Schools that teach drone flying and electronics need a complete training quadcopter kit: a camera-carrying aircraft, its two-stick transmitter and a flight case that holds both. One teacher carries the kit to a sports hall or a mown pitch in dry weather. Learners fly it, crash it and repair it. The course explains how the motors and control sticks work, so both must open with hand tools. The class follows the camera live on its own laptop or phone.

Schools already own chargers for 11.1 V lithium packs, AA cells, and instructor's leads with a 3.5 mm plug. The case must also have room for a charger, tools and spare packs. It is a middle-priced product: repair parts must be affordable, but it need not be the cheapest.

The maker is a small school-equipment firm. It and its suppliers offer machining, casting, sheet work, woodwork, plastics moulding, printing, composites, foam conversion and circuit assembly.

| Need | Target or limit |
|---|---|
| Volume | 600 kits a year |
| Case on its shelf, over all fittings | 450 wide × 270 deep × 400 mm high |
| Kit as delivered, without charger and tools | 6.5 kg at most |
| Aircraft supply | 11.1 V |
| Hovering power, no payload | 110 W |
| Hovering time | 9 min |
| Payload | 120 g |
| Control range, open field | 300 m |
| Transmitter supply and instructor's lead | AA cells; 3.5 mm plug |
| Isolating the aircraft's battery | by hand, no tool |
| Camera picture | live, on the class's own screen |

---

**What flying, crashing and carrying ask**

I allow 980 g for the aircraft, an estimate until it is weighed. With 120 g of payload it weighs 10.8 N. A trainer should lift well over its weight, so I look for about 19 N from four rotors.

Three rough uses set the structure:
- a crash on one motor;
- the case, with 1.4 kg of charger, tools and packs in it, snatched up by its handle at twice its weight: 7.1 kg × 9.81 × 2 = about 140 N;
- an elbow of 40 N on the edge of the open lid.

The snatch puts about 70 N on each end of the handle. The strap pulls inboard of the two rivets there, so by leverage the inner one takes more than those 70 N; strap, rivets and the 4 mm wall have to be load-tested. The pull on the lid's stays, and whether the open case tips, have still to be worked out.

**Rotors and battery, settled together**

| Propeller | Result |
|---|---|
| 152 mm | About 175 W with payload; 9 min takes 26 Wh. Too much for a 24 Wh pack |
| 203 mm | About 131 W with payload; 20 Wh. Chosen |
| 254 mm | Only 8 mm between discs on a 370 mm diagonal; a wider frame leaves less foam around it in the case |

The motors stand on a 370 mm diagonal, 262 mm apart, so 203 mm propellers leave 59 mm between discs. Ideal hovering power is √(9.6³ / (2 × 1.225 × 0.129)) = 53 W, so 110 W allows an overall efficiency of 48 %.

The pack is 11.1 V × 2.2 Ah = 24.4 Wh. Nine minutes at 110 W takes 16.5 Wh. A 1.5 Ah pack would be empty by then.

At 8,500 rpm each rotor lifts about 0.115 × 1.225 × 142² × 0.203⁴ = 4.8 N, or 19 N in all. That needs about 0.07 N m, against the motor's rated 0.11. At 920 rpm/V the motor gives 0.0104 N m/A, so the current is about 7 A. The speed controller carries 15 A, and the pack can give 66 A against 28.

**A frame that bends instead of splintering**

Four separate arms would let a learner replace just one, but they add joints and screws at the most loaded place. Folding arms add hinges for nothing: the rigid aircraft is 290 mm square and the case's liner is 326 mm in its shorter direction.

I use three X-shaped plates. The middle one carries the motors. The top one, 12 mm above, stiffens the arms and carries the flight controller, receiver, power unit and mast. The small bottom one is the landing frame, with the battery between it and the motor plate.

Carbon laminate would be lighter, but it splinters when overloaded. Aluminium 7075-T6 takes a visible bend. The motor plate is 3 mm, the others 1.5 mm. The arm's weakest section is at the outer spacer's hole, 68 mm from the motor: (20 − 3.2) × 3² / 6 × 500 MPa / 68 = 185 N, or 17 times the loaded aircraft's weight. That is a steady load; drop tests must show whether 3 mm is enough for a crash.

**Motors that learners can open**

A bought sealed motor would hide what the course teaches. Ours takes a bought stator and bearings in a turned base, with a turned cap, steel ring and 3 mm shaft. The shaft is a push fit in its bearings and is held by a clip, so the bell draws off. Propeller studs are left-handed on two rotors, so every nut tightens as its rotor turns.

**A compass away from the current**

The satellite and compass disc sits 61 mm above the deck, away from the battery leads; its heading at full throttle has to be tested. That makes the aircraft 129 mm high, so the mast folds aft on a thumb screw and brings it to 90 mm. A cross pin keeps the disc's heading.

**Sticks with the right feel**

Each stick swings ±27° in a cradle inside a frame, with a potentiometer on each pivot. Opposite each potentiometer the pivot is a shouldered screw, 3 mm thick with an M2 thread. Pressed pins would sit flush, two of the four in blind holes, and wouldn't come out for a repair. A lever and spring centre three axes; a leaf rubs on the throttle. The spring gives about 0.79 N/mm. I estimate 0.4 N at the stick's tip near the centre and 1.3 N at full throw, to be tested.

**Packing 117 mm into 100**

Inside, the case is 224.6 mm deep: 10 mm back foam, 100 mm transmitter trays, 10 mm divider, 94.6 mm for the aircraft, 10 mm lid foam. The transmitter measures 117 mm from handle to stick tips. A case 20 mm deeper would still fit the shelf, but it is bulkier to carry. Instead the sticks pass through windows in the divider into free room beside the landing frame. The price is a transmitter that packs only one way round. Three pockets beside it, one 178 × 82 and two 146 × 130 mm, all 100 mm deep, are for charger, tools and packs; the schools must tell us their chargers' sizes.

A moulded case this size needs large tools for 600 a year. Plywood in riveted aluminium profiles needs none beyond the dies for its profiles, and can be repaired.

**Materials and processes**

| Pieces | Material | Process and what it asks |
|---|---|---|
| Frame plates | aluminium 7075-T6 | routed; inside corners rounded for the cutter |
| Spacers, mast, motor bases and caps | aluminium 6061-T6 | turned, some milled; round forms |
| Motor shaft; rotor ring | stainless 420; mild steel | turned; shaft hardened and ground |
| Camera holder | PA12 | powder printed; fork and battery stop in one |
| Transmitter shells, handle, door | ABS | moulded; walls of about 2 mm, with draft |
| Gimbal frames; cradles and hubs | ABS; acetal | moulded; slides for cross holes; the pivot screws' holes in cradles and hubs are tapped |
| Propellers, centring levers | PA6-GF30 | moulded |
| Case panels | plywood | routed, painted |
| Case edges and rims | aluminium 6063-T6 | extruded profiles, cut to length; the rims are also drilled |
| Liner | foam | sheets die-cut, thick trays routed |

Flight controller, receiver, power unit, vision computer, camera, switches and case fittings are bought.

**Wires around metal plates**

The distribution board stands on insulating posts. Each arm has its own fuse. Signal and supply leads pass through the top plate in grommets, and the disc's cable has a loop for folding. Metal shades radio, so the two 31 mm aerials stand out sideways just below the arms' level, 19 to 50 mm from the arm's middle and square to each other.

**Assembly and repair**

Motors are built first, then screwed to the motor plate. Spacers, board, camera and speed controllers come next. Landing frame, top plate, electronics and mast follow. The transmitter closes with four screws. Fittings are riveted to the case's body while it is empty. Then its foam goes in, and last the lid is riveted to its hinges and stays. Motor leads unplug at the arm, so a motor comes off with four screws.

**Check against the brief**

| Target | Verdict |
|---|---|
| Case size | Met: 405 × 240 × 364 mm over rivets, feet and handle, within 450 × 270 × 400 |
| 6.5 kg | Met by estimate, 5.7 kg; to be weighed |
| 11.1 V | Met: three cells of 3.7 V |
| 110 W | To be tested |
| 9 min | To be tested; uses 68 % of the pack, 81 % with payload |
| 120 g | To be tested; calculated lift is 1.8 times the loaded weight |
| 300 m | To be tested |
| AA cells, 3.5 mm lead | Met: four AA cells, 3.5 mm socket |
| Hand isolation | Met: the battery plug pulls out below the tail |
| Live picture | Sent by Wi-Fi; delay to be tested |
| Opens with hand tools | Met for the motors, the transmitter's shells and the sticks: gimbals, cradles and hubs unscrew, and the potentiometers unclip. The levers' pins stay pressed in; the levers slip off them once the cradles are out and the springs unhooked. The pivot screws' grip in the plastic has to be tested |
| Middle price, 600 a year | Not costed, nor are the repair parts; both need quotes before release |

Weak spots that are still open:
- The arms' lowest sideways and twisting vibration is estimated at 160 Hz, close to the rotors' 142 Hz at full throttle. Their up-and-down bending has to be worked out too; if they shake in a run-up, they must be made stiffer.
- One badly bent arm costs a whole motor plate. If that proves too dear for schools, the arms must become separate.
- There is no stop button. A stick gesture stops the motors, and the plug is safe to reach only afterwards. One of the three toggle switches that don't choose the flight mode must become a locking motor stop; how its signal reaches the speed controllers has to be worked out, and used aloft it drops the aircraft.
- The feet stand 150 mm apart. With its centre of mass an estimated 47 mm up, the aircraft must rise √(75² + 47²) − 47 = 42 mm to tip over them, which takes a drift of at least 0.9 m/s on level ground once the rotors no longer lift; feet 110 mm apart would give 25 mm and 0.7 m/s. A faster drift can still tip it, and so can a slower one while the rotors lift, so landings must be tested. Packed, the feet stand 8 mm from the divider's windows for the sticks, which leaves little room to go wider. A leg this long bends at 24 × 1.5² / 6 × 500 MPa / 74 = 61 N on one foot; if hard landings bend it, the landing plate must be thicker.
- A payload weight must be slim: there are 8 mm between the pack and the screw heads above it, and 2 mm under the vision computer.
- The heat sinks stand at the inner edge of the propellers' discs, so their cooling must be tested.

The model that follows doesn't have the motor stop yet; it must be made and tested before release.

design.py (build123d, millimetres) builds the pieces and their assembly, and ends with product, the parts list, where each made piece names the folder of its shop programs. Its other words: bodies: what moves as one, the first standing still; joins: how the copies of a body hold; joints: a tree, each at 0 in the pose drawn; stops: copies that meet at the end of a range; followers: pushed along until they touch; springs: their two ends; cables: drawn only; order: each copy with the way it comes from, and how far; show: about six seconds of the product at work; slings: cloth or cord fast to two bodies; yearly: how many are made in a year; spec: the ratings, loads, sizes and flows of such a product; drives: what moves each axis; tools: tool points with their payload; balances: it walks, flies, swims or balances. Part 1 of 4:

FILE: design.py
"""Training quadcopter kit: the aircraft, its two-stick transmitter and the flight case that holds both."""

import functools
import math

from build123d import *


# ---------------------------------------------------------------- airframe (nose toward -y, its right toward -x)
WHEELBASE = 370
MOTOR_R = WHEELBASE / 2
ARM_ANGLES = (-135, -45, 45, 135)  # M1 to M4 of the autopilot's quad X: front right, front left, rear left, rear right; M1 and M3 turn anticlockwise
FOOT_D, FOOT_H, FOOT_R = 12, 6, 106  # packed, the feet stand between the divider's windows for the sticks and for the strap lug
DECK_T, PLATE_T = 1.5, 3  # top and landing plate, motor plate
EDGE_BREAK = 0.25  # on both faces of the top plate
BAY_H, GAP_H, POST_H, SPACER_D, SPACER_THREAD = 35, 12, 3, 6, 7.5
Z_BAY = FOOT_H + DECK_T
Z_UNDER = Z_BAY + BAY_H
Z_PLATE = Z_UNDER + PLATE_T
Z_ROOF = Z_PLATE + GAP_H
Z_DECK = Z_ROOF + DECK_T
ARM_W, PAD_D, WAIST_R = 20, 28, 70
BODY_W, BODY_L, BODY_CORNER, ARMPIT_R = 52, 156, 8, 12
TOP_TIP_R, TOP_ROOT_W, TOP_TIP_W, TOP_WAIST_R = 152, 21, 12, 85
LEG_R, LEG_W, LEG_WAIST_R, SHELF = 108, 24, 40, (46, 116)
M3_CLEAR, CLIP_RELIEF = 3.2, 8
SPACER_RS = (44, 117)
BAY_POST = (25, 20)
STACK_PITCH = 30.5  # the usual square of a multirotor's boards
PLATE_WINDOWS = (((20, 44), 0), ((26, 20), 42))  # size and y; the first lies under the battery's solder joints
MOTOR_PITCHES = (16, 19)  # the cross of a 22 mm motor's base
STRAP_W, STRAP_T, STRAP_SLOT, STRAP_X = 20, 1.2, (3, 22), 18.5
NOSE_NOTCH, HOLDER_SCREW, HOLDER_T = (30, 24), (20, -66), 5
XT60_Y, XT60_BODY, XT60_MOUTH, XT60_PITCH = 70, (16, 8.2), (13.6, 6.2), 25  # XT60 panel socket
LEAD_SLOT, LEAD_SLOT_Y, PMU_SLOT_AT, GROMMET_T = (18, 7), -39, (33, -20), 0.8
MR30_R, MR30_BODY, MR30_MOUTH, MR30_PITCH, MR30_LENGTHS = 130, (13, 5.2), (11, 3.6), 3.5, (12, 6, 9)  # MR30 motor plug: socket, tongue, grip
BATTERY = (34, 106, 24)
TAPE, ESC_TAPE, GRIP, TAPE_T, PAD_CORNER = (24, 36), (30, 16), (34, 108), 1, 2  # the rubber pad keeps the whole pouch off the metal
AUTOPILOT, RECEIVER, PMU = (32, 46, 18), (26, 47, 14), (27, 39, 10)
RECEIVER_AT, PMU_AT = (-31, -4), (33, 7)
LAMP, LAMP_Y, USB, USB_Y = (12, 4), -9, (7.5, 2.6), 7  # on the power unit's outer side; the socket is a micro-USB B
AERIAL_EXITS, AERIAL_L, AERIAL_REACH = (-8, -2), 31, 50  # a quarter wave at 2.4 GHz, its tip so far from the middle of the arm
COMPUTER, COMPUTER_Y = (38, 26, 7), -36  # under the motor plate
PDB_W, BOARD_T = 44, 1.6
PDB_ARM_PAD, PDB_MAIN_PAD, PDB_PMU_PAD, PDB_5V_PAD = (19, 7.5), (4.5, 12), (19.5, 1.8), (1.8, -19.5)
PDB_WIRE_HOLES = (3, 1.5)  # for 12 and 18 AWG
ESC_ENDS, ESC_W, ESC_R, ESC_PARTS_H = (-22, 24), 18, 72, 2.8
ESC_SUPPLY_X, ESC_SUPPLY_Y, ESC_PHASE_X, ESC_PHASE_Y = -19.5, 6, 21.5, 5.8
FET, FET_XS, FET_SHIFT = (3.3, 3.3, 0.9), (9.5, 13.9), -0.6  # high and low side, beside the line of their phase
SLEEVE_XS, SLEEVE_T, ESC_TAPE_X = (-23, 27), 0.3, 3  # the sleeve reaches over the solder joints at both ends
SINK, SINK_FINS, SINK_BASE, FIN_T, GAP_PAD = (12, 18, 6), 4, 1.2, 0.8, (8, 16, 1)  # on the MOSFETs, 2 short of the phase lands
SINK_X, SINK_Z = sum(FET_XS) / 2, BOARD_T + FET[2] + GAP_PAD[2]
TIE_R, TIE_W, TIE_T = ESC_R + SINK_X, 2.5, 0.9
MAST_Y, MAST_D, MAST_LOBE_D, MAST_PITCH = 60, 6, 28, 18
MAST_FOOT_D, MAST_FLANGE_H, MAST_FOOT_H, MAST_BOSS_D = 25, 2, 15, 12
MAST_PIVOT, MAST_L, MAST_FOLD, MAST_PLAY = 10, 46, 95, 0.05  # pivot over the deck, top over the pivot; it folds aft
KNUCKLE_D, KNUCKLE_T, KNUCKLE_ENDS, WASHER_T = 8, 4, (-3.5, 8), 0.5
SEAT_D, SEAT_H, SEAT_T, SEAT_BORE, SEAT_PIN_D = 30, 11, 2, 7, 2
Z_MAST_PIVOT = Z_DECK + MAST_PIVOT
Z_SEAT_TOP = Z_MAST_PIVOT + MAST_L - SEAT_BORE + SEAT_H
DISC_D, DISC_H, DISC_LEAD_ANGLE, DISC_LEAD_Z = 52, 9, -118, 4
CAMERA_W, CAMERA_AT, CHEEK_T = 19, (0, -68, 38), 3
BULKHEAD_Y, BULKHEAD_ZS = -54.5, (10, 29)  # the battery's end stop

# ---------------------------------------------------------------- motor (z = 0 on the motor plate)
MOTOR_D, BASE_H = 28, 5
TUBE_D, TUBE_TOP, TUBE_SHOULDER_D, TUBE_BORE = 9.5, 17, 11, 5.8
SHAFT_D, BEARING_D, BEARING_W = 3, 7, 3  # 683 bearings
STATOR_D, STATOR_H, STATOR_SLOTS, END_TURN = 22, 10, 12, 1.4
STATOR_Z = TUBE_TOP - STATOR_H
POLES, AIR_GAP, MAGNET_ARC, GLUE = 14, 0.3, 19, 0.02
COMB_H, COMB_SLOT = 1, 4.4  # teeth on the cap's spigot space the magnets
RING_ID, RING_Z, RING_TOP, SPIGOT_H = 25.6, 5.5, 18, 1.5
CAP_RIM_TOP, CAP_TOP, CAP_CROWN_D, CAP_ID, CAP_ROOF, CAP_HUB_D, CAP_BOSS_D = 21, 23, 21, 23, 20, 7, 4.4
PROP_SEAT_D, PROP_SEAT_Z, STUD_D, STUD_TOP, RELIEF_D, RELIEF_H = 11, 24, 6, 39, 4.6, 2  # M6 propeller stud
VENTS, VENT_R0, VENT_R1, SPOKE_W, VENT_CORNER = 6, 6.2, 11.2, 2.4, 1.3
NOTCH_W, NOTCH_H, NOTCH_R = 5.5, 2.5, 7.5
SHAFT_Z0, SHAFT_Z1, SHAFT_LEAD, SHIM_T, CLIP_T, GROOVE_D = -2.5, 22.5, 0.8, 0.5, 0.6, 2.3  # the shaft is pressed home on the floor of its hole
END_FLOAT = 0.2  # takes the scatter of cap, shaft, base, bearings and washer
CLIP_GROOVE = (-SHIM_T - END_FLOAT - CLIP_T - 0.05, -SHIM_T - END_FLOAT)  # for a DIN 6799 2.3 clip
SHAFT_DRILL, REAMED_TO, PRESS, RING_PRESS, BEARING_PRESS = 2.7, SHAFT_Z1 - 0.6, 0.03, 0.06, 0.01
NUT_H, NUT_THREAD = 11.5, 9  # 7 of the thread grips when a propeller is fitted
PROP_D, PROP_PITCH, PROP_HUB_D, PROP_HUB_ENDS, PROP_BORE = 203, 114, 15, (-3, 5), 6.1  # 8 x 4.5 inch
BLADE = ((5, 8, 3.4), (14, 12, 3), (26, 18, 2.5), (42, 22, 2.1), (60, 21.5, 1.8), (78, 18, 1.6), (92, 13, 1.4), (PROP_D / 2, 6, 1.2))  # radius, chord, thickness
BLADE_EDGE = 0.8

# ---------------------------------------------------------------- transmitter (x right, y up, z toward the pilot, z = 0 at the seam)
RADIO_AT, RADIO_TURN = (181, 4), -6
RADIO_OUTLINE = ((87, 0, 10), (87, 106, 20), (78, 128, 8), (46, 132, 20), (28, 140, 12))  # right half: x, y, corner radius
FACE, BACK, WALL, DRAFT, LIP_H = 28, -20, 2.2, 1, 1.5
CORNER_R, ROOT_R, SEAT_R = WALL / 2, 0.5, 0.4  # of the mouldings: between walls, at a boss's root, round a screw's head
FLANK_X, FLANK_ANGLE, BROW_Y, BROW_ANGLE = 64, 29, 100, 18
STICK_X, STICK_Y, PIVOT_Z, THROW, THROTTLE_SET = 55, 85, 8, 27, 15
BOWL_D, BOWL_RIM, BOWL_FLOOR, BOWL_T = 47, 3.5, 24.5, 2
SHELL_SCREWS, HANDLE_SCREW, DOOR_SCREW_YS = ((76, 13), (32, 126)), (54, 116), (11, 81)
BIG_PILOT, BIG_CLEAR, BIG_BOSS, SMALL_PILOT, SMALL_CLEAR, SMALL_BOSS = 2.3, 3.2, 6, 1.75, 2.5, 5
CELL_BAY, CELL_BAY_Y, CELL_BAY_Z, CELL_PITCH, CELL_LEAD = (62, 60), 46, -4.2, 14.5, (-24, 50)  # four AA cells
CELL_BAY_CORNER, DOOR, DOOR_T, INSERT_D, INSERT_L = 1.5, (68, 82), 2, 4, 6
HANDLE_OUTLINE = ((4, 148, 12), (24, 152, 30), (42, 152, 3), (46, 128, 10), (46, 106, 3), (62, 106, 3), (62, 128, 10), (51, 161, 4))  # right half
HANDLE_KNEE, HANDLE_DEPTH, CHANNEL_CORNER = 128, 11, 4
ANTENNA_Y, ANTENNA_NECK = RADIO_OUTLINE[-1][1], 8
ANTENNA_RIB, ANTENNA_NOTCH, ANTENNA_DRAFT = (2, 5.5), (2.7, 5.6), 3  # width, and reach from the neck's axis; they keep the antenna from twisting its lead
RADIO_FOOT_X, RADIO_FOOT_ZS = 58, (20, -11)  # either side of the centre of mass
RADIO_FOOT_D, RADIO_FOOT_H = 8, 1.5
BOARD_Z, BOARD_OUTLINE = 18, ((64, 5, 3), (64, 55, 2), (25, 55, 2), (25, 97, 2))
BOARD_SCREWS = ((-43.5, 10), (43.5, 10), (-43.5, 47), (43.5, 47), (0, 62), (0, 93))
STICK_PLUG, CRADLE_PLUG, BROW_PLUG, MODULE_Y, BUZZER = (55, 44), (17, 78), (15, 91), 77.5, (-44, 28)
LCD, LCD_Y, PANE, BEZEL, BEZEL_T = (76, 38, 6), 24.5, (70, 31), (124, 42), 1
KEY, KEY_X, KEY_YS, TRIM_Y, SIDE_TRIM, BIND_D, SLIDER, LOW_KEY = (11, 5.5), 54, (38, 29), 51, (19, 77), 9, (10, 9), (53, 13)
KEY_Z0, KEY_Z1, STEM_W, STEM_TOP, KEY_PLAY, TRIM_TRAVEL = 24, 30.5, 3, 28, 0.4, 1.2
SWITCH_TOP, STEM_FOOT, KEY_TRAVEL, SLIDER_TRAVEL, KEY_FLANGE = BOARD_Z + 4.5, 4, 0.5, 3, 1
LUG, LUG_Y, LUG_T, LUG_H, LUG_EYE = (11, 18), 82, 1.5, 12, 3.5
TOGGLE_XS, TOGGLE_S, KNOB_X, KNOB_S, BUSH_D, TOGGLE_THROW = (46, 64), 21, 17, 27, 6, 24  # S: up the brow from its crease
TRAINER_AT, TRAINER_PLUG = (0, 105), (24, 50)  # socket for an instructor's or a simulator's lead
SLACK_X, SLACK_Y, SLACK_Z = 10, 24, 3  # the back shell's leads lie in loops, so that they are plugged in while the shells are apart
FASCIA_T, RIDGE_W, RIDGE_END = 0.8, 2.2, 33
MID_FASCIA = ((-29, 3, 7), (29, 3, 7), (29, 36, 3), (-29, 36, 3))
SIDE_FASCIA = ((34, 9, 1), (47, 14, 12), (67, 14, 3), (71.5, 21, 2), (68, 27, 3), (35, 31, 1))
KNOB_D, KNOB_H = 13, 11

# ---------------------------------------------------------------- gimbal (origin at the pivot, +x outboard)
FRAME_IN, FRAME_T, FRAME_TOP, FRAME_BOTTOM, EAR, EAR_T, FINE_DRAFT = (18.5, 21), 2.5, 9.5, -16, (24.5, 16), 2, 0.5
CRADLE_HALF, CRADLE_T, BARREL_R, SKIRT_Z, PLAY = 14, 2.2, 17.5, -10, 0.2
HUB_D, STICK_D, AXLE_D, AXLE_L, POT_W, POT_SHAFT_D, POT_FLAT, POT_SHAFT_L, BUSH_LEAD = 9, 4, 3, 3, 9.5, 4, 1, 8.5, 0.4
AXLE_THREAD, AXLE_THREAD_L, AXLE_HEAD = 2, 5, (5, 1.5)  # the axles are shoulder screws, so that the sticks come apart
# The cam's two noses lie level with its axis. The one nearer the lever's pivot is shorter and meets a steeper ramp,
# so that the stick asks about 0.4 N at the centre and 1.3 N at full throw, both ways.
CAM_BOSS_R, CAM_NOSE_R, CAM_WEB, CAM_NOSES, CAM_RAMPS = 2.5, 1.2, 0.4, (-4, 6), (35, -12)
LEVER_PIVOT, LEVER_BOSS_R, LEVER_T, LEVER_WEB, LEVER_GAP, LEVER_SWING = (-9, -7), 2.4, 4, 1.6, 0.25, 15
SPRING_HOOK, SPRING_ANCHOR, PIN_D, PIN_L, PIN_NECK = (9.5, -8), (9.5, 7), 2, 6, 1
SPRING_D, SPRING_WIRE, SPRING_COILS = 3.5, 0.45, 16
HUB_TOP, STICK_SHOULDER, STICK_THREAD, TIP_D, TIP_H = 9, 30, 7, 9, 15
STICK_ROOT, STICK_NECK, HUB_BORE_END, GATE_PIP_D = 1, 2.3, 4, 3
PLASTIC_PRESS = 0.09
STICK_HOLE, PIN_HOLE, BUSH_HOLE = (d - PLASTIC_PRESS for d in (STICK_D, PIN_D, BUSH_D))
LEAF_W, LEAF_T, LEAF_SCREW, LEAF_TIP, LEAF_PRELOAD = 6, 0.5, (-13, 24), -8, 0.6
POT_DEPTH, CLIP_ARM, CLIP_BARB, CLIP_HALF = 4.8, 1, 0.45, 3

# ---------------------------------------------------------------- flight case (origin under the middle of the lid's face, +y into the case)
CASE_AT, CASE_TURN = (113.5, 254), -23.5
CASE_W, CASE_D, CASE_H, LID_D = 400, 235, 336, 60
PANEL_T, ALU_T, STEEL_T, ANGLE_W = 4, 1.2, 0.8, 20
FLUTES, FLUTE_W, FLUTE_DEPTH = (6, 8.5, 11, 13.5), 1.5, 0.2  # along both legs of the edge angles
RIM_W, RIM_WEB, RIM_INNER, TONGUE = 16, 3, 8, 1.4
RIVET_D, RIVET_HOLE, RIVET_IN, RIM_RIVET = 3, 3.2, 26, 11.5
RIVET_GRIP = STEEL_T + ALU_T + PANEL_T
FITTING_X, FITTING_PITCH, CAP_LEG = 130, 24, 34
HINGE_OUT, LID_SWING, HASP_SWING, LOOP_SWING = 2.6, 100, 90, 170
HASP_PIVOT, LOOP_PIVOT, LOOP_SEAT = (12, 9), (26, 7.6), (-16, 9)  # the loop's pull passes 0.9 under the hasp's pivot, and so holds it shut
HASP_HALF, LOOP_HALF, LOOP_WIRE = 6.3, 7.8, 2.5
LATCH_DRAW = 0.4  # the free loop is so much shorter than its span from hasp to keeper, and draws the lid shut
STAY_W, STAY_T, STAY_GRIP, STAY_ROOM = 15, 1, 9, 6  # webbing that holds the open lid
CARRY_Y, CARRY_L, CARRY_RIVETS = 160, 250, (104, 117)
BACKING_D, BACKING_T = 9, 0.8  # washers that spread the handle's pull on the plywood
CASE_FOOT_D, CASE_FOOT_H, CASE_FOOT_X, CASE_FOOT_YS = 20, 7, 150, (87, 203)
LINER = (CASE_W - 2 * (ALU_T + PANEL_T), CASE_H - 2 * (ALU_T + PANEL_T))
LINER_T, TRAY_T, LINER_CORNER, POCKET_CORNER = 10, 50, 30, 12
RADIO_POCKETS = (((178, 178), (-82, 50)), ((178, 82), (-82, -98)), ((146, 130), (98, 74)), ((146, 130), (98, -74)))  # size and place
RADIO_POCKET, RADIO_POCKET_AT = RADIO_POCKETS[0]
BED_L, BED_T, BED_PLAY = 100, 40, 0.5  # under the packed transmitter's grips
STICK_WINDOW, BROW_WINDOW_YS, LUG_WINDOW, WINDOW_CORNER = (32, 60), (117, 143), (20, 12), 5  # in the divider, across and along the transmitter
STICK_RELIEFS, RELIEF_CORNER = ((24, 24), (24, STICK_WINDOW[1])), 8  # in the aircraft tray; the long one takes the throttle stick at any setting
PROP_SLOT, PROP_GRIP, PROP_X, PROP_YS, FINGER_NOTCH = (24, 208), (12.2, 42), 152, (70, 92), (56, 20)
AIRCRAFT_POCKETS = (((140, 168), (0, 0)), ((204, 110), (0, 0)), ((84, 130), (0, 65)))  # body, side aerial, rear aerial and folded disc

UP = (Align.CENTER, Align.CENTER, Align.MIN)
CUT = Mode.SUBTRACT
SIDES = (1, -1)


# ================================================================ features that many pieces share
def polar(radius, angle):
    return radius * math.cos(math.radians(angle)), radius * math.sin(math.radians(angle))


def pair(x, y):
    return [(x, y), (-x, y)]


def four(x, y):
    return [(x, y), (-x, y), (-x, -y), (x, -y)]


def symmetric(half):
    """A whole outline from its right half."""
    return [*half, *((-p[0], *p[1:]) for p in reversed(half))]


def outline(corners, plane=Plane.XY, inset=0):
    """A sketch through corners (x, y) or (x, y, radius)."""
    points = [c[:2] for c in corners]
    if sum(a[0] * b[1] - a[1] * b[0] for a, b in zip(points, points[1:] + points[:1])) < 0:
        points.reverse()
    with BuildSketch() as sketch:
        Polygon(*points, align=None)
        if inset:
            offset(amount=-inset, kind=Kind.INTERSECTION)
        for x, y, radius in (c for c in corners if len(c) > 2 and c[2]):
            fillet(sketch.vertices().sort_by_distance((x, y, 0))[0], max(radius - inset, 0.5) if inset else radius)
    return plane.location * sketch.sketch


def oblong(width, height, radius=0, at=(0, 0)):
    return outline([(at[0] + x, at[1] + y, radius) for x, y in four(width / 2, height / 2)])


def disc(d, at=(0, 0)):
    with BuildSketch() as sketch:
        with Locations(at):
            Circle(d / 2)
    return sketch.sketch


def prism(sketch, z0, z1, mode=Mode.ADD, draft=0):
    """Extrudes a sketch from z0 to z1; with draft it narrows on the way."""
    for face in (Pos(0, 0, z0) * sketch).faces():
        extrude(face if (face.normal_at().Z > 0) == (z1 > z0) else -face, amount=abs(z1 - z0), taper=draft, mode=mode)


def block(x0, x1, y0, y1, z0, z1, mode=Mode.ADD):
    with Locations(((x0 + x1) / 2, (y0 + y1) / 2, (z0 + z1) / 2)):
        Box(abs(x1 - x0), abs(y1 - y0), abs(z1 - z0), mode=mode)


def rod(d, z0, z1, at=((0, 0),), mode=Mode.ADD, axis="z"):
    """Round bosses or holes along an axis; at lists their places on the two other axes, in the order x, y, z."""
    mid = (z0 + z1) / 2
    with Locations(*({"x": (mid, a, b), "y": (a, mid, b), "z": (a, b, mid)}[axis] for a, b in at)):
        Cylinder(d / 2, abs(z1 - z0), rotation={"x": (0, 90, 0), "y": (90, 0, 0), "z": (0, 0, 0)}[axis], mode=mode)


def spin(profile, mode=Mode.ADD):
    """Revolves a profile of (radius, z) or (radius, z, corner radius) about z."""
    revolve(outline(profile, Plane.XZ), Axis.Z, mode=mode)


def hexagon(across_flats):
    with BuildSketch() as sketch:
        RegularPolygon(across_flats / 2, 6, major_radius=False)
    return sketch.sketch


def drill_point(d):
    return d / 2 / math.tan(math.radians(59))


def near(vertices, points):
    return [vertices.sort_by_distance((*p, 0))[0] for p in points]


def level_edges(part, z):
    """The edges that lie flat at a height."""
    return [e for e in part.edges() if all(abs((e @ t).Z - z) < 0.01 for t in (0, 0.4, 1))]


def edges_near(edges, places, within):
    """The edges that lie close to one of these places, seen along z."""
    return [e for e in edges if any(math.dist(at, tuple(e @ 0.5)[:2]) < within for at in places)]


ARM_SPACERS = [polar(r, a) for a in ARM_ANGLES for r in SPACER_RS]
BAY_SPACERS = four(*BAY_POST)
STACK = four(STACK_PITCH / 2, STACK_PITCH / 2)
MOTOR_HOLES = [polar(MOTOR_PITCHES[k % 2] / 2, 45 + 90 * k) for k in range(4)]
MAGNET_ANGLES = [360 * (k + 0.5) / POLES for k in range(POLES)]
MAST_SCREWS = pair(MAST_PITCH / 2, MAST_Y)
LEAD_SLOTS = [(0, LEAD_SLOT_Y), PMU_SLOT_AT]
FETS = [(x, k * ESC_PHASE_Y + FET_SHIFT) for k in (1, 0, -1) for x in FET_XS]


# ================================================================ aircraft
def make_motor_plate():
    with BuildPart() as plate:
        with BuildSketch() as plan:
            for angle in ARM_ANGLES[:2]:
                Rectangle(WHEELBASE, ARM_W, rotation=angle)
            fillet(near(plan.vertices(), pair(ARM_W, 0)), WAIST_R)
            RectangleRounded(BODY_W, BODY_L, BODY_CORNER)
            fillet(near(plan.vertices(), four(BODY_W / 2, BODY_W / 2 + ARM_W / math.sqrt(2))), ARMPIT_R)
            with PolarLocations(MOTOR_R, 4, 45):
                Circle(PAD_D / 2)
            neck = MOTOR_R - math.sqrt(PAD_D**2 - ARM_W**2) / 2
            fillet(plan.vertices().filter_by(lambda v: abs(math.hypot(v.X, v.Y) - math.hypot(neck, ARM_W / 2)) < 0.1), ARMPIT_R)
            add(oblong(NOSE_NOTCH[0], 2 * NOSE_NOTCH[1], 2, (0, -BODY_L / 2)), mode=CUT)
            add(oblong(XT60_BODY[0] + 0.6, XT60_BODY[1] + 0.6, 1.5, (0, XT60_Y)), mode=CUT)
            for size, y in PLATE_WINDOWS:
                add(oblong(*size, 6, (0, y)), mode=CUT)
            with Locations(*ARM_SPACERS, *MAST_SCREWS, *BAY_SPACERS, *STACK, *pair(*HOLDER_SCREW), *pair(XT60_PITCH / 2, XT60_Y)):
                Circle(M3_CLEAR / 2, mode=CUT)
            with PolarLocations(MOTOR_R, 4, 45):
                Circle(CLIP_RELIEF / 2, mode=CUT)
                with Locations(*MOTOR_HOLES):
                    Circle(M3_CLEAR / 2, mode=CUT)
        extrude(amount=PLATE_T)
    return plate.part


def make_top_plate():
    with BuildPart() as plate:
        with BuildSketch() as plan:
            with PolarLocations(0, 4, 45):
                add(outline([(0, -TOP_ROOT_W / 2), (TOP_TIP_R + 6, -TOP_TIP_W / 2, 4), (TOP_TIP_R + 6, TOP_TIP_W / 2, 4), (0, TOP_ROOT_W / 2)]))
            fillet(plan.vertices().sort_by_distance((0, 0, 0))[:4], TOP_WAIST_R)
            with Locations((0, MAST_Y - MAST_LOBE_D / 2)):
                SlotCenterToCenter(MAST_LOBE_D, MAST_LOBE_D, rotation=90)
            fillet(near(plan.vertices(), pair(MAST_LOBE_D / 2, MAST_Y - 12)), 5)
            with Locations(*ARM_SPACERS, *MAST_SCREWS):
                Circle(M3_CLEAR / 2, mode=CUT)
            with Locations(*LEAD_SLOTS):
                SlotOverall(*LEAD_SLOT, mode=CUT)
        extrude(amount=DECK_T)
        chamfer([edge for face in plate.faces().filter_by(Plane.XY) for edge in face.outer_wire().edges()], EDGE_BREAK)
    return plate.part


def make_landing_plate():
    with BuildPart() as plate:
        with BuildSketch() as plan:
            for angle in ARM_ANGLES[:2]:
                SlotCenterToCenter(2 * LEG_R, LEG_W, rotation=angle)
            fillet(near(plan.vertices(), pair(LEG_W, 0)), LEG_WAIST_R)
            RectangleRounded(*SHELF, BODY_CORNER)
            fillet(near(plan.vertices(), four(SHELF[0] / 2, SHELF[0] / 2 + LEG_W / math.sqrt(2))), 3)
            with Locations(*BAY_SPACERS):
                Circle(M3_CLEAR / 2, mode=CUT)
            with Locations(*pair(STRAP_X, 0)):
                SlotOverall(STRAP_SLOT[1] + 2, STRAP_SLOT[0], rotation=90, mode=CUT)
        extrude(amount=DECK_T)
    return plate.part


def spacer(length, bore, depth=None):
    """A round spacer with a hole right through, or tapped from both ends to a depth."""
    with BuildPart() as part:
        Cylinder(SPACER_D / 2, length, align=UP)
        chamfer(part.edges().filter_by(GeomType.CIRCLE), 0.3)
        if depth:
            for end, way in ((0, 1), (length, -1)):
                spin([(0, end), (bore / 2, end), (bore / 2, end + way * depth), (1.25, end + way * depth), (1.25, end + way * (depth + 1.5)),
                    (0, end + way * (depth + 1.5 + drill_point(2.5)))], CUT)
        else:
            rod(bore, 0, length, mode=CUT)
    return part.part


def make_arm_spacer():
    return spacer(GAP_H, 3)


def make_battery_spacer():
    return spacer(BAY_H, 3, SPACER_THREAD)


def make_board_post():
    return spacer(POST_H, M3_CLEAR)


def notch_plan():
    """A way through the base for the leads and the cooling air."""
    return oblong(10, NOTCH_W, 2.2, (NOTCH_R + 5, 0))


def make_motor_base():
    seat, bore, tube = (BEARING_D - BEARING_PRESS) / 2, TUBE_BORE / 2, TUBE_D / 2
    with BuildPart() as base:
        spin([(seat + 0.3, 0), (MOTOR_D / 2 - 1, 0), (MOTOR_D / 2, 1), (MOTOR_D / 2, BASE_H), (TUBE_SHOULDER_D / 2, BASE_H), (TUBE_SHOULDER_D / 2, STATOR_Z),
            (tube, STATOR_Z),
              (tube, TUBE_TOP - 0.3), (tube - 0.3, TUBE_TOP), (seat + 0.3, TUBE_TOP), (seat, TUBE_TOP - 0.3), (seat, TUBE_TOP - BEARING_W),
              (bore, TUBE_TOP - BEARING_W), (bore, BEARING_W), (seat, BEARING_W), (seat, 0.3)])
        rod(3, 0, BASE_H, MOTOR_HOLES, CUT)
        for angle in ARM_ANGLES:
            prism(Rot(0, 0, angle + 45) * notch_plan(), BASE_H - NOTCH_H, BASE_H, CUT)
    return base.part


def vent_plan():
    with BuildSketch() as plan:
        Circle(VENT_R1)
        Circle(VENT_R0, mode=CUT)
        for k in range(VENTS // 2):
            Rectangle(MOTOR_D, SPOKE_W, rotation=360 * k / VENTS, mode=CUT)
        fillet(plan.vertices(), VENT_CORNER)
    return plan.sketch


def comb_slot():
    """The room for one magnet's end, along +x."""
    return oblong(MOTOR_D / 2 + 6 - CAP_HUB_D, COMB_SLOT, 0, ((MOTOR_D / 2 + 6 + CAP_HUB_D) / 2, 0))


def make_motor_cap():
    """The vented top of the bell with its propeller stud; the stud's thread is right-hand or left-hand."""
    spigot, low, stud = (RING_ID + RING_PRESS) / 2, RING_TOP - SPIGOT_H - COMB_H, STUD_D / 2
    with BuildPart() as cap:
        spin([(0, TUBE_TOP), (CAP_BOSS_D / 2, TUBE_TOP), (CAP_BOSS_D / 2, TUBE_TOP + 0.5), (CAP_HUB_D / 2, TUBE_TOP + 0.5), (CAP_HUB_D / 2, CAP_ROOF),
            (CAP_ID / 2, CAP_ROOF), (CAP_ID / 2, low), (spigot - 0.3, low), (spigot, low + 0.3),
              (spigot, RING_TOP), (MOTOR_D / 2, RING_TOP), (MOTOR_D / 2, CAP_RIM_TOP), (CAP_CROWN_D / 2, CAP_TOP), (PROP_SEAT_D / 2, CAP_TOP),
              (PROP_SEAT_D / 2, PROP_SEAT_Z), (RELIEF_D / 2, PROP_SEAT_Z),
              (RELIEF_D / 2, PROP_SEAT_Z + RELIEF_H), (stud, PROP_SEAT_Z + RELIEF_H), (stud, STUD_TOP - 0.7), (stud - 0.7, STUD_TOP), (0, STUD_TOP)])
        hole = (SHAFT_D - PRESS) / 2
        spin([(0, TUBE_TOP), (hole + 0.3, TUBE_TOP), (hole, TUBE_TOP + 0.3), (hole, REAMED_TO), (SHAFT_DRILL / 2, REAMED_TO), (SHAFT_DRILL / 2, SHAFT_Z1),
            (0, SHAFT_Z1)], CUT)
        prism(vent_plan(), CAP_ROOF, CAP_TOP, CUT)
        for angle in MAGNET_ANGLES:
            prism(Rot(0, 0, angle) * comb_slot(), low, low + COMB_H, CUT)
    return cap.part


def make_rotor_ring():
    with BuildPart() as ring:
        rod(MOTOR_D, RING_Z, RING_TOP)
        rod(RING_ID, RING_Z, RING_TOP, mode=CUT)
        chamfer(ring.edges().filter_by(GeomType.CIRCLE), 0.2)
    return ring.part


def make_motor_shaft():
    with BuildPart() as shaft:
        rod(SHAFT_D, SHAFT_Z0, SHAFT_Z1)
        for end, lead in ((0, 0.3), (-1, SHAFT_LEAD)):
            chamfer(shaft.edges().filter_by(GeomType.CIRCLE).sort_by(Axis.Z)[end], lead)
        low, top = CLIP_GROOVE
        spin([(GROOVE_D / 2, low), (SHAFT_D, low), (SHAFT_D, top), (GROOVE_D / 2, top)], CUT)
    return shaft.part


def make_stator_core():
    with BuildPart() as core:
        with BuildSketch(Plane.XY.offset(STATOR_Z)):
            Circle(STATOR_D / 2)
            Circle(STATOR_D / 2 - 1, mode=CUT)
            with PolarLocations(STATOR_D / 2, STATOR_SLOTS, 180 / STATOR_SLOTS):
                Rectangle(4, 1.4, mode=CUT)
            with PolarLocations(8, STATOR_SLOTS):
                Rectangle(5, 1.6)
            Circle(6.2)
            Circle(TUBE_D / 2 + GLUE, mode=CUT)
        extrude(amount=STATOR_H)
    return core.part


def make_stator_winding():
    low, high = STATOR_Z - END_TURN, TUBE_TOP + END_TURN
    with BuildPart() as winding:
        with PolarLocations(0, STATOR_SLOTS):
            add(extrude(Pos(6.5, 0, 0) * outline([(y, z, 1) for y, z in ((-1.6, low), (1.6, low), (1.6, high), (-1.6, high))], Plane.YZ), amount=3.2, dir=(1, 0, 0),
                mode=Mode.PRIVATE))
            block(6, 10, -0.8, 0.8, STATOR_Z, TUBE_TOP, CUT)
        spin([(5.8, low + 0.2), (7.2, low + 0.2), (7.2, STATOR_Z - 0.2), (5.8, STATOR_Z - 0.2)])
    return winding.part


def make_magnet():
    top = RING_TOP - SPIGOT_H
    with BuildPart() as magnet:
        revolve(outline([(r, z) for r, z in ((STATOR_D / 2 + AIR_GAP, top - STATOR_H), (RING_ID / 2 - GLUE, top - STATOR_H), (RING_ID / 2 - GLUE, top),
            (STATOR_D / 2 + AIR_GAP, top))], Plane.XZ), Axis.Z, MAGNET_ARC)
    return magnet.part


def blade_slope(radius):
    return min(PROP_PITCH / (2 * math.pi * radius), 0.42)


def blade_section(radius, chord, thick, hand):
    """A cambered section with blunt edges, sheared to the pitch at this radius."""
    def at(share, lift):
        return Vector(radius, share * chord, hand * blade_slope(radius) * share * chord + lift)

    edge, crest = BLADE_EDGE / 2, 0.12 * hand
    return Face(Wire([Edge.make_three_point_arc(at(-0.5, edge), at(crest, thick - edge), at(0.5, edge)), Edge.make_line(at(0.5, edge), at(0.5, -edge)),
                      Edge.make_line(at(0.5, -edge), at(-0.5, -edge)), Edge.make_line(at(-0.5, -edge), at(-0.5, edge))]))


def propeller(hand):
    with BuildPart() as prop:
        with PolarLocations(0, 2):
            add(loft([blade_section(*row, hand) for row in BLADE], mode=Mode.PRIVATE))
        for end in PROP_HUB_ENDS:
            prism(disc(PROP_HUB_D), 0, end, draft=DRAFT)
        rod(PROP_BORE, *PROP_HUB_ENDS, mode=CUT)
    return prop.part


def make_propeller_ccw():
    return propeller(1)


def make_propeller_cw():
    return propeller(-1)


def knuckle_room():
    """Across the foot, as (y, z): the mast stands against its front wall, and lies on the rear edge of its floor."""
    past, r = math.radians(MAST_FOLD - 90), KNUCKLE_D / 2
    floor = MAST_PIVOT - r / math.cos(past) - MAST_BOSS_D / 2 * math.tan(past)
    return [(-r, MAST_FOOT_H + 5), (-r, floor, 3), (MAST_BOSS_D, floor), (MAST_BOSS_D, MAST_FOOT_H + 5)]


def make_mast_foot():
    """A flange with a cheek, against which the thumb screw clamps the mast."""
    boss = MAST_BOSS_D / 2
    with BuildPart() as foot:
        spin([(0, 0), (MAST_FOOT_D / 2, 0), (MAST_FOOT_D / 2, MAST_FLANGE_H), (boss, MAST_FLANGE_H), (boss, MAST_FOOT_H - 1), (boss - 1, MAST_FOOT_H),
            (0, MAST_FOOT_H)])
        extrude(outline(knuckle_room(), Plane.YZ.offset(-KNUCKLE_T / 2)), amount=MAST_BOSS_D, dir=(1, 0, 0), mode=CUT)
        rod(3, -MAST_BOSS_D, 0, [(0, MAST_PIVOT)], CUT, "x")
        rod(M3_CLEAR, 0, MAST_FLANGE_H, pair(MAST_PITCH / 2, 0), CUT)
    return foot.part


def make_mast():
    """z = 0 at the pivot. The flats and the pin hole lie in line, so that the compass keeps its heading."""
    r, knuckle, (low, high) = (MAST_D - MAST_PLAY) / 2, KNUCKLE_D / 2, KNUCKLE_ENDS
    with BuildPart() as mast:
        spin([(0, low), (knuckle / 2 - 0.2, low), (knuckle, 0), (knuckle, high - 1), (r, high), (r, MAST_L - 0.5), (r - 0.5, MAST_L), (0, MAST_L)])
        for side in SIDES:
            block(side * KNUCKLE_T / 2, side * KNUCKLE_D, -KNUCKLE_D, KNUCKLE_D, low, high, CUT)
        rod(3.1, -KNUCKLE_D, KNUCKLE_D, mode=CUT, axis="x")
        rod(SEAT_PIN_D, -MAST_D, MAST_D, [(0, MAST_L - SEAT_BORE / 2)], CUT, "x")
    return mast.part


def make_mast_seat():
    boss, bore = MAST_BOSS_D / 2, MAST_D / 2
    with BuildPart() as seat:
        spin([(0, SEAT_BORE), (bore, SEAT_BORE), (bore, 0.4), (bore + 0.4, 0), (boss - 0.5, 0), (boss, 0.5), (boss, SEAT_H - SEAT_T),
            (SEAT_D / 2, SEAT_H - SEAT_T), (SEAT_D / 2, SEAT_H), (0, SEAT_H)])
        rod(SEAT_PIN_D, -MAST_BOSS_D, MAST_BOSS_D, [(0, SEAT_BORE / 2)], CUT, "x")
    return seat.part


def make_camera_holder():
    """A fork on the nose, with two cheeks that clamp the camera below the plate, where a driver reaches its screws; z = 0 on the plate.
    A bulkhead between the cheeks stops the battery short of the camera."""
    inner, (_, y, z) = CAMERA_W / 2, CAMERA_AT
    front, root, z = y - 7, -BODY_L / 2 + NOSE_NOTCH[1] - 1, z - Z_PLATE
    low, high = (level - Z_PLATE for level in BULKHEAD_ZS)
    with BuildPart() as holder:
        prism(outline(symmetric([(BODY_W / 2 - 1, front, 6), (BODY_W / 2 - 1, root + 6, 6)])), 0, HOLDER_T)
        prism(oblong(CAMERA_W, 2 * (root - front), 1, (0, front)), 0, HOLDER_T, CUT)
        cheek = outline([(front, z - 12, 8), (BULKHEAD_Y - 2 * CHEEK_T, low, 3), (BULKHEAD_Y, low, 1), (BULKHEAD_Y, 0), (front, 0)], Plane.YZ)
        for x in (inner, -inner - CHEEK_T):
            extrude(Pos(x, 0, 0) * cheek, amount=CHEEK_T, dir=(1, 0, 0))
        bulkhead = outline([(y, z, 1) for y, z in ((BULKHEAD_Y - CHEEK_T, low), (BULKHEAD_Y, low), (BULKHEAD_Y, high), (BULKHEAD_Y - CHEEK_T, high))], Plane.YZ)
        extrude(bulkhead, amount=inner, both=True)
        rod(2.4, -CAMERA_W, CAMERA_W, [(y, z)], CUT, "x")
        rod(3.4, 0, HOLDER_T, pair(*HOLDER_SCREW), CUT)
    return holder.part


def pad(size, thick=TAPE_T, radius=PAD_CORNER):
    with BuildPart() as part:
        prism(oblong(*size, radius), 0, thick)
    return part.part


def make_mounting_pad():
    return pad(TAPE)


def make_esc_pad():
    return pad(ESC_TAPE)


def make_battery_pad():
    return pad(GRIP)


def make_disc_pad():
    with BuildPart() as part:
        rod(SEAT_D, 0, TAPE_T)
    return part.part


def make_distribution_board():
    with BuildPart() as board:
        prism(oblong(PDB_W, PDB_W, 3), 0, BOARD_T)
        rod(M3_CLEAR, 0, BOARD_T, STACK, CUT)
        rod(PDB_WIRE_HOLES[0], 0, BOARD_T, pair(*PDB_MAIN_PAD), CUT)
        rod(PDB_WIRE_HOLES[1], 0, BOARD_T, [*four(*PDB_ARM_PAD), *four(*PDB_ARM_PAD[::-1])], CUT)
    return board.part


def make_speed_controller():
    with BuildPart() as board:
        prism(oblong(ESC_ENDS[1] - ESC_ENDS[0], ESC_W, 1, (sum(ESC_ENDS) / 2, 0)), 0, BOARD_T)
    return board.part


def make_esc_sleeve():
    """Covers the board and all its solder joints; the heat sink stands in its window."""
    with BuildPart() as sleeve:
        high = BOARD_T + ESC_PARTS_H
        for grow, mode in ((SLEEVE_T, Mode.ADD), (0, CUT)):
            y = ESC_W / 2 + grow
            section = outline([(-y, -grow), (y, -grow), (y, high + grow, 1 + grow), (-y, high + grow, 1 + grow)], Plane.YZ.offset(SLEEVE_XS[0]))
            extrude(section, amount=SLEEVE_XS[1] - SLEEVE_XS[0], mode=mode)
        prism(oblong(SINK[0] + 0.2, 2 * ESC_W, 0, (SINK_X, 0)), SINK_Z - 0.2, 2 * high, CUT)
    return sleeve.part


def make_heat_sink():
    """The fins lie across the arm, open to the propeller's wash on both sides of the top plate; the cable tie runs between the middle two."""
    length, width, height = SINK
    with BuildPart() as sink:
        Box(length, width, SINK_BASE, align=UP)
        with GridLocations((length - FIN_T) / (SINK_FINS - 1), 0, SINK_FINS, 1):
            Box(FIN_T, width, height, align=UP)
    return sink.part


TAIL_Z = -3


def cable_tie(tail):
    """Draws heat sink and speed controller down on the arm; z = 0 under the motor plate. A tail that is left on carries an aerial."""
    high = PLATE_T + TAPE_T + SLEEVE_T + SINK_Z + SINK_BASE
    with BuildPart() as tie:
        for grow, mode in ((TIE_T, Mode.ADD), (0, CUT)):
            y = ARM_W / 2 + grow
            extrude(outline([(-y, -grow, grow), (y, -grow, grow), (y, high + grow, 1 + grow), (-y, high + grow, 1 + grow)], Plane.YZ), amount=TIE_W / 2,
                both=True, mode=mode)
        block(-2.2, 2.2, ARM_W / 2 - 4, ARM_W / 2, -4.5, -0.5)
        if tail:
            block(-TIE_W / 2, TIE_W / 2, -AERIAL_REACH, ARM_W / 2 - 4, TAIL_Z, TAIL_Z + TIE_T)
    return tie.part


def make_aerial():
    # Shrunk on the tail of a cable tie
    with BuildPart() as aerial:
        block(-TIE_W / 2, TIE_W / 2, -AERIAL_REACH, AERIAL_L - AERIAL_REACH, TAIL_Z - 2, TAIL_Z)
        fillet(aerial.edges().filter_by(Axis.Y).group_by(Axis.Z)[0], 1)
    return aerial.part


def make_battery():
    with BuildPart() as pack:
        Box(*BATTERY, align=UP)
        fillet(pack.edges(), 2.5)
    return pack.part


def make_battery_strap():
    """z = 0 under the landing plate."""
    high, x = DECK_T + TAPE_T + BATTERY[2], STRAP_X - STRAP_SLOT[0] / 2 + 0.6
    with BuildPart() as strap:
        for grow, mode in ((STRAP_T, Mode.ADD), (0, CUT)):
            extrude(outline([(-x - grow, -grow, 0.5 + grow), (x + grow, -grow, 0.5 + grow), (x + grow, high + grow, 3 + grow), (-x - grow, high + grow, 3 + grow)],
                Plane.XZ), amount=STRAP_W / 2, both=True, mode=mode)
    return strap.part


def make_battery_socket():
    """z = 0 on the motor plate; the shroud points down through it."""
    with BuildPart() as socket:
        prism(oblong(XT60_PITCH + 8, 12, 4), 0, 5)
        prism(oblong(*XT60_BODY, 1.5), 0, -11)
        prism(oblong(*XT60_MOUTH, 1), -3, -11, CUT)
        rod(3, 0, 5, pair(XT60_PITCH / 2, 0), CUT)
        rod(4, 5, 9, pair(3.6, 0))
    return socket.part


def make_battery_plug():
    with BuildPart() as plug:
        prism(oblong(XT60_MOUTH[0] + PLASTIC_PRESS, XT60_MOUTH[1] + PLASTIC_PRESS, 1), -3.5, -11)
        prism(oblong(*XT60_BODY, 1.5), -11, -19)
    return plug.part


def make_motor_socket():
    """z = 0 on the arm; its leads come from -x."""
    (w, h), (length, deep, _) = MR30_BODY, MR30_LENGTHS
    with BuildPart() as socket:
        extrude(Plane.YZ * oblong(w, h, 1.2, (0, h / 2)), amount=length)
        extrude(Plane.YZ.offset(length) * mr30_key(0), amount=-deep - 0.5, mode=CUT)
    return socket.part


def mr30_key(grow):
    """The mouth, with one corner cut so that the plug goes in one way only."""
    y, z, mid = (MR30_MOUTH[0] + grow) / 2, (MR30_MOUTH[1] + grow) / 2, MR30_BODY[1] / 2
    return outline([(-y, mid - z), (y, mid - z), (y, mid + z - 1.2), (y - 1.2, mid + z), (-y, mid + z)])


def make_motor_plug():
    (w, h), (length, deep, grip) = MR30_BODY, MR30_LENGTHS
    with BuildPart() as plug:
        extrude(Plane.YZ.offset(length) * oblong(w, h, 1.2, (0, h / 2)), amount=grip)
        extrude(Plane.YZ.offset(length) * mr30_key(PLASTIC_PRESS), amount=-deep)
    return plug.part


def make_grommet():
    """z = 0 under the top plate."""
    with BuildPart() as grommet:
        for grow, z0, z1, mode in ((0, 0, DECK_T, Mode.ADD), (1.2, -GROMMET_T, 0, Mode.ADD), (1.2, DECK_T, DECK_T + GROMMET_T, Mode.ADD),
            (-GROMMET_T, -GROMMET_T, DECK_T + GROMMET_T, CUT)):
            with BuildSketch(Plane.XY.offset(z0)):
                SlotOverall(*(size + 2 * grow for size in LEAD_SLOT))
            extrude(amount=z1 - z0, mode=mode)
    return grommet.part


def case_of(size, radius, wall=1.2):
    """A closed plastic box round a board."""
    with BuildPart() as case:
        prism(oblong(*size[:2], radius), 0, size[2])
        fillet(case.edges().group_by(Axis.Z)[-1], 1)
        block(-size[0] / 2 + wall, size[0] / 2 - wall, -size[1] / 2 + wall, size[1] / 2 - wall, wall, size[2] - wall, CUT)
    return case.part


def board_in(size, chips, pins=(), wall=1.2):
    """The board of a bought unit, with its larger parts (x, y, width, length, height) and its header pins (end, x, z)."""
    with BuildPart() as board:
        block(-size[0] / 2 + wall, size[0] / 2 - wall, -size[1] / 2 + wall, size[1] / 2 - wall, wall, wall + 1.2)
        for x, y, w, l, h in chips:
            block(x - w / 2, x + w / 2, y - l / 2, y + l / 2, wall + 1.2, wall + 1.2 + h)
        for end, x, z in pins:
            rod(HEADER_PIN, end * (size[1] / 2 - PLUG_IN - 1), end * (size[1] / 2 - 0.5), [(x, z)], axis="y")
    return board.part


SERVO_PLUG, SERVO_Z, DATA_PLUG, DATA_Z, PLUG_IN = (2.5, 14, 7.6), 6.5, (10.4, 16, 4.6), 13.5, 4.5
ESC_PORTS = (3.81, 1.27, -1.27, -3.81)  # M1 to M4, a 2.54 mm header
REAR_PORTS, DATA_PORTS = (-8.89, 8.89), (-6, 6)  # receiver, power unit; disc, status lamp and USB
RECEIVER_PORT, HEADER_PIN = -6, 0.8
SERVO_PINS, DATA_PINS = [(0, 2.54 * k) for k in (-1, 0, 1)], [(2.54 * (k - 1.5), 0) for k in range(4)]
SMALL_PLUG, SMALL_Z, SMALL_PINS = (7, 7, 3), 4.1, [(1.5 * (k - 1.5), 0) for k in range(4)]


def small_mouth(size, end):
    """The way in for a small plug at one end of a unit's case."""
    block(-SMALL_PLUG[0] / 2 - 0.2, SMALL_PLUG[0] / 2 + 0.2, end * size[1] / 2, end * (size[1] / 2 - 2), SMALL_Z - 1.65, SMALL_Z + 1.65, CUT)


def small_header(size, ends):
    """The blocks and the pins of its headers, as board_in takes them."""
    return [(0, end * (size[1] / 2 - PLUG_IN - 1), SMALL_PLUG[0], 2, 3) for end in ends], [(end, x, SMALL_Z + z) for end in ends for x, z in SMALL_PINS]


def make_autopilot_case():
    w, l, h = AUTOPILOT
    with BuildPart() as case:
        add(case_of(AUTOPILOT, 2))
        prism(oblong(w - 5, l - 5, 1.5), h - 1.2, h, CUT)
        block(-12, 12, -l / 2, -l / 2 + 2, 2.6, h - 3, CUT)
        block(-12, 12, l / 2 - 2, l / 2, 2.6, h - 2, CUT)
    return case.part


def make_autopilot_lid():
    with BuildPart() as lid:
        prism(oblong(AUTOPILOT[0] - 5, AUTOPILOT[1] - 5, 1.5), AUTOPILOT[2] - 1.2, AUTOPILOT[2])
    return lid.part


def make_autopilot_board():
    """The sensor block between the two headers."""
    y = AUTOPILOT[1] / 2 - PLUG_IN - 1.5
    pins = [(end, port + x, level + z) for end, ports, level,
        plug in ((-1, ESC_PORTS, SERVO_Z, SERVO_PINS), (1, REAR_PORTS, SERVO_Z, SERVO_PINS), (1, DATA_PORTS, DATA_Z, DATA_PINS)) for port in ports for x, z in plug]
    return board_in(AUTOPILOT, [(0, 0, 22, 24, 11), (0, -y, 24, 3, 12), (0, y, 24, 3, 14)], pins)

def make_receiver_case():
    w, l, h = RECEIVER
    with BuildPart() as case:
        add(case_of(RECEIVER, 2))
        block(-10, 10, l / 2 - 2, l / 2, 2.6, 10.6, CUT)
        prism(oblong(w - 6, l - 18, 1, (0, -5)), h - 0.3, h, CUT)
        block(-w / 2, w / 2, l / 2 - 10, l / 2 - 9, h - 0.5, h, CUT)
        rod(1.5, -l / 2, -l / 2 + 2, [(x, SMALL_Z) for x in AERIAL_EXITS], CUT, "y")
    return case.part


def make_receiver_board():
    return board_in(RECEIVER, [(0, -8, 14, 16, 2.5), (0, 7, 5, 5, 1), (0, RECEIVER[1] / 2 - PLUG_IN - 1.5, 20, 3, 8)],
        [(1, RECEIVER_PORT + x, SERVO_Z + z) for x, z in SERVO_PINS])


def lamp_plan():
    return Plane.YZ.offset(PMU[0] / 2) * oblong(*LAMP, 1.5, (LAMP_Y, PMU[2] / 2))


def make_power_unit_case():
    with BuildPart() as case:
        add(case_of(PMU, 3))
        prism(oblong(PMU[0] - 6, PMU[1] - 8, 1), PMU[2] - 0.3, PMU[2], CUT)
        rod(5, 0, PMU[1], [(0, 5)], CUT, "y")
        small_mouth(PMU, -1)
        extrude(lamp_plan(), amount=-1.2, mode=CUT)
        block(PMU[0] / 2 - 2, PMU[0] / 2, USB_Y - USB[0] / 2 - 0.2, USB_Y + USB[0] / 2 + 0.2, 2.2, 2.6 + USB[1], CUT)
    return case.part


def make_power_unit_lamp():
    with BuildPart() as lens:
        extrude(lamp_plan(), amount=-1.2)
    return lens.part


def make_power_unit_board():
    header, pins = small_header(PMU, (-1,))
    with BuildPart() as board:
        add(board_in(PMU, [(-5, -6, 8, 8, 4.5), (5, -6, 6, 6, 5.5), (0, 8, 5, 6, 1.6), (PMU[0] / 2 - 3, USB_Y, 6, *USB), *header], pins))
        block(PMU[0] / 2 - 4, PMU[0] / 2, USB_Y - 3.45, USB_Y + 3.45, 2.75, 4.65, CUT)
    return board.part


def make_computer_case():
    # With a slot for the memory card, and vents
    w, l, h = COMPUTER
    with BuildPart() as case:
        add(case_of(COMPUTER, 2))
        for end in SIDES:
            small_mouth(COMPUTER, end)
        block(w / 2 - 2, w / 2, -5.8, 5.8, 2.5, 3.9, CUT)
        for k in range(-3, 4):
            prism(oblong(1.6, l - 10, 0.7, (4 * k, 0)), h - 2, h, CUT)
    return case.part


def make_computer_board():
    header, pins = small_header(COMPUTER, SIDES)
    return board_in(COMPUTER, [(-10, 0, 12, 16, 2.4), (11.5, 0, 12, 12, 1.6), *header], pins)


def make_gps_case():
    """The arrow on top points to the nose; the lead leaves the rim in a sleeve."""
    r, lead = DISC_D / 2, Plane.YZ.rotated((0, 0, DISC_LEAD_ANGLE))
    with BuildPart() as case:
        spin([(0, 0), (r - 1, 0, 1), (r, DISC_H - 3, 2), (r - 5, DISC_H, 3), (0, DISC_H)])
        extrude(lead.offset(r - 3) * disc(5, (0, DISC_LEAD_Z)), amount=5)
        spin([(0, 1), (r - 3, 1), (r - 3, DISC_H - 3.5), (r - 6, DISC_H - 1), (0, DISC_H - 1)], CUT)
        extrude(lead.offset(r - 5) * disc(2.2, (0, DISC_LEAD_Z)), amount=8, mode=CUT)
        prism(outline([(0, 8 - r), *pair(2.5, 13 - r)]), DISC_H - 0.3, DISC_H, CUT)
    return case.part


def make_gps_board():
    with BuildPart() as board:
        rod(DISC_D - 6, 1, 2.6)
        block(-12.5, 12.5, -12.5, 12.5, 2.6, 6.6)  # patch antenna
    return board.part


def make_camera():
    half = CAMERA_W / 2
    with BuildPart() as camera:
        Box(CAMERA_W, 14, CAMERA_W)
        fillet(camera.edges().filter_by(Axis.Y), 1.5)
        rod(13, -7, -12, axis="y")
        rod(9, -11.5, -12, mode=CUT, axis="y")
        for side in SIDES:
            rod(2, side * half, side * (half - 4.5), mode=CUT, axis="x")
    return camera.part


def plug_of(size, pins):
    """y = 0 at the header, the lead leaves at +y."""
    with BuildPart() as plug:
        block(-size[0] / 2, size[0] / 2, 0, size[1], -size[2] / 2, size[2] / 2)
        chamfer(plug.edges().filter_by(Axis.Y).group_by(Axis.X)[-1], 0.5)
        rod(HEADER_PIN, 0, PLUG_IN, pins, CUT, "y")
    return plug.part


# ================================================================ transmitter
BROW = Plane((0, BROW_Y, FACE), (1, 0, 0), (0, math.sin(math.radians(BROW_ANGLE)), math.cos(math.radians(BROW_ANGLE))))
FLANKS = [Plane((side * FLANK_X, 0, FACE), (0, 1, 0), (side * math.sin(math.radians(FLANK_ANGLE)), 0, math.cos(math.radians(FLANK_ANGLE)))) for side in SIDES]
STICKS = pair(STICK_X, STICK_Y)
GIMBAL_SCREWS = [(x + dx, y + dy) for x, y in STICKS for dx, dy in four(*EAR)]
CASE_SCREWS = [p for screw in SHELL_SCREWS for p in pair(*screw)]
KEYS = [p for y in KEY_YS for p in pair(KEY_X, y)]
TOGGLES = [p for x in TOGGLE_XS for p in pair(x, TOGGLE_S)]
KNOBS = pair(KNOB_X, KNOB_S)
BOWL_OUT = BOWL_D + 2 * BOWL_RIM


def stick_reach(height):
    """Half the length of a window that stops the stick at this height over the pivot."""
    return height * math.tan(math.radians(THROW)) + STICK_D / 2 / math.cos(math.radians(THROW))


def round_top(body, crease, rim):
    """Rounds the creases between the faces that look up, then their rim."""
    for faces_at_edge, radius in ((2, crease), (1, rim)):
        tops = body.faces().filter_by(lambda f: f.normal_at().Z > 0.5)
        fillet([e for e in tops.edges() if sum(e in f.edges() for f in tops) == faces_at_edge], radius)


@functools.cache
def front_form(inset):
    """Face, brow and flanks of the front shell, or what lies inset within them."""
    with BuildPart() as form:
        prism(outline(symmetric(RADIO_OUTLINE), inset=inset), 0, FACE - inset, draft=DRAFT)
        for plane in (BROW, *FLANKS):
            split(bisect_by=plane.offset(-inset), keep=Keep.BOTTOM)
        round_top(form, 10, max(3 - inset, CORNER_R))
    return form.part


@functools.cache
def front_body(inset):
    """The front shell's outer form with the drums of its bowls, or the room that lies inset within it."""
    top = BOWL_FLOOR - BOWL_T * inset / WALL if inset else FACE + 0.6
    with BuildPart() as drums:
        for at in STICKS:
            prism(disc(BOWL_OUT + 1 - 2 * inset, at), 11, top, draft=2)
        if inset:
            fillet(level_edges(drums, top), CORNER_R)
    with BuildPart() as body:
        add(front_form(inset))
        add(drums.part)
    return body.part


def front_bosses():
    with BuildPart() as bosses:
        for places, d, foot in ((CASE_SCREWS, BIG_BOSS, 0), (GIMBAL_SCREWS, SMALL_BOSS, PIVOT_Z), (BOARD_SCREWS, SMALL_BOSS, BOARD_Z)):
            for at in places:
                prism(disc(d, at), foot, FACE, draft=-FINE_DRAFT)
        for at in CASE_SCREWS:
            prism(disc(BIG_PILOT + 0.1, at), 0, 10, CUT, DRAFT)
        for places, foot in ((GIMBAL_SCREWS, PIVOT_Z), (BOARD_SCREWS, BOARD_Z)):
            rod(SMALL_PILOT, foot, foot + 7, places, CUT)
    return bosses.part


def front_room():
    """The room in the front shell. The backs of the bowls and the bosses stand in it on round roots; the inner gimbal bosses share their bowl's."""
    bosses, free = front_bosses(), [*CASE_SCREWS, *BOARD_SCREWS, *(at for at in GIMBAL_SCREWS if abs(at[0]) > STICK_X)]
    with BuildPart() as room:
        add(front_form(WALL))
        for at in STICKS:
            prism(disc(BOWL_D + 2 * WALL, at), 0, FACE, CUT, -FINE_DRAFT)
            fillet([e for e in room.edges(Select.NEW) if (e @ 0.5).Z > LIP_H], CORNER_R)
        for side in SIDES:  # where brow and flank meet, the bowl's back runs out flat
            block(side * STICK_X, side * 2 * STICK_X, BROW_Y, ANTENNA_Y, BOARD_Z, FACE, CUT)
        add(split(front_body(WALL), Plane.XY.offset(BOWL_FLOOR - BOWL_T), Keep.BOTTOM, mode=Mode.PRIVATE))
        add(bosses, mode=CUT)
        fillet([e for e in edges_near(room.edges(Select.NEW), free, BIG_BOSS) if (e @ 0.5).Z > LIP_H], ROOT_R)
    return room.part


def bowl_cutters():
    """The two round bowls that the sticks stand in."""
    with BuildPart() as bowls:
        for at in STICKS:
            prism(disc(BOWL_D + 2, at), FACE + 1, BOWL_FLOOR, draft=14)
        fillet(level_edges(bowls, BOWL_FLOOR), CORNER_R)
    return bowls.part


def fascia_ridge():
    """A bead beside and below the knobs' fascia."""
    with BuildPart() as ridge:
        prism(outline(MID_FASCIA, inset=-RIDGE_W), -0.3, FASCIA_T, draft=25)
        prism(outline(MID_FASCIA, inset=-0.7), FASCIA_T, -0.3, CUT, 25)
        extrude(outline([(RIDGE_END, -0.3), (RIDGE_END - 2, FASCIA_T), (RIDGE_END + 10, FASCIA_T), (RIDGE_END + 10, -0.3)], Plane.YZ), amount=FLANK_X, both=True,
            mode=CUT)
    return BROW.location * ridge.part


def antenna_notch():
    """Takes the rib on the antenna's neck."""
    with BuildPart() as notch:
        prism(oblong(ANTENNA_NOTCH[0], ANTENNA_NECK, at=(0, ANTENNA_Y)), 0, ANTENNA_NOTCH[1], draft=ANTENNA_DRAFT)
    return notch.part


def make_front_shell():
    with BuildPart() as shell:
        add(front_body(0))
        add(fascia_ridge())
        add(front_room(), mode=CUT)
        add(bowl_cutters(), mode=CUT)
        with BuildSketch() as rebate:
            add(outline(symmetric(RADIO_OUTLINE), inset=WALL / 2))
            add(outline(symmetric(RADIO_OUTLINE), inset=WALL + 0.3), mode=CUT)
        prism(rebate.sketch, 0, LIP_H + 0.2, CUT)
        with BuildSketch() as windows:
            with Locations(*STICKS):
                Rectangle(2 * CRADLE_HALF + 1, 2 * stick_reach(BOWL_FLOOR - PIVOT_Z))
            add(oblong(PANE[0] - 4, PANE[1] - 4, 1, (0, LCD_Y)))
            add(key_windows())
            with Locations((0, LUG_Y)):
                Circle(M3_CLEAR / 2)
        prism(windows.sketch, BOWL_FLOOR - BOWL_T - 0.3, FACE + 1, CUT)
        for x, s in (*TOGGLES, *KNOBS):
            centre = BROW.from_local_coords((x, s, -WALL / 2))
            rod(BUSH_D + 0.7, centre.Z - 3, centre.Z + 3, [(centre.X, centre.Y)], CUT)
        rod(ANTENNA_NECK, ANTENNA_Y - 4, ANTENNA_Y + 1, mode=CUT, axis="y")
        add(antenna_notch(), mode=CUT)
    return shell.part
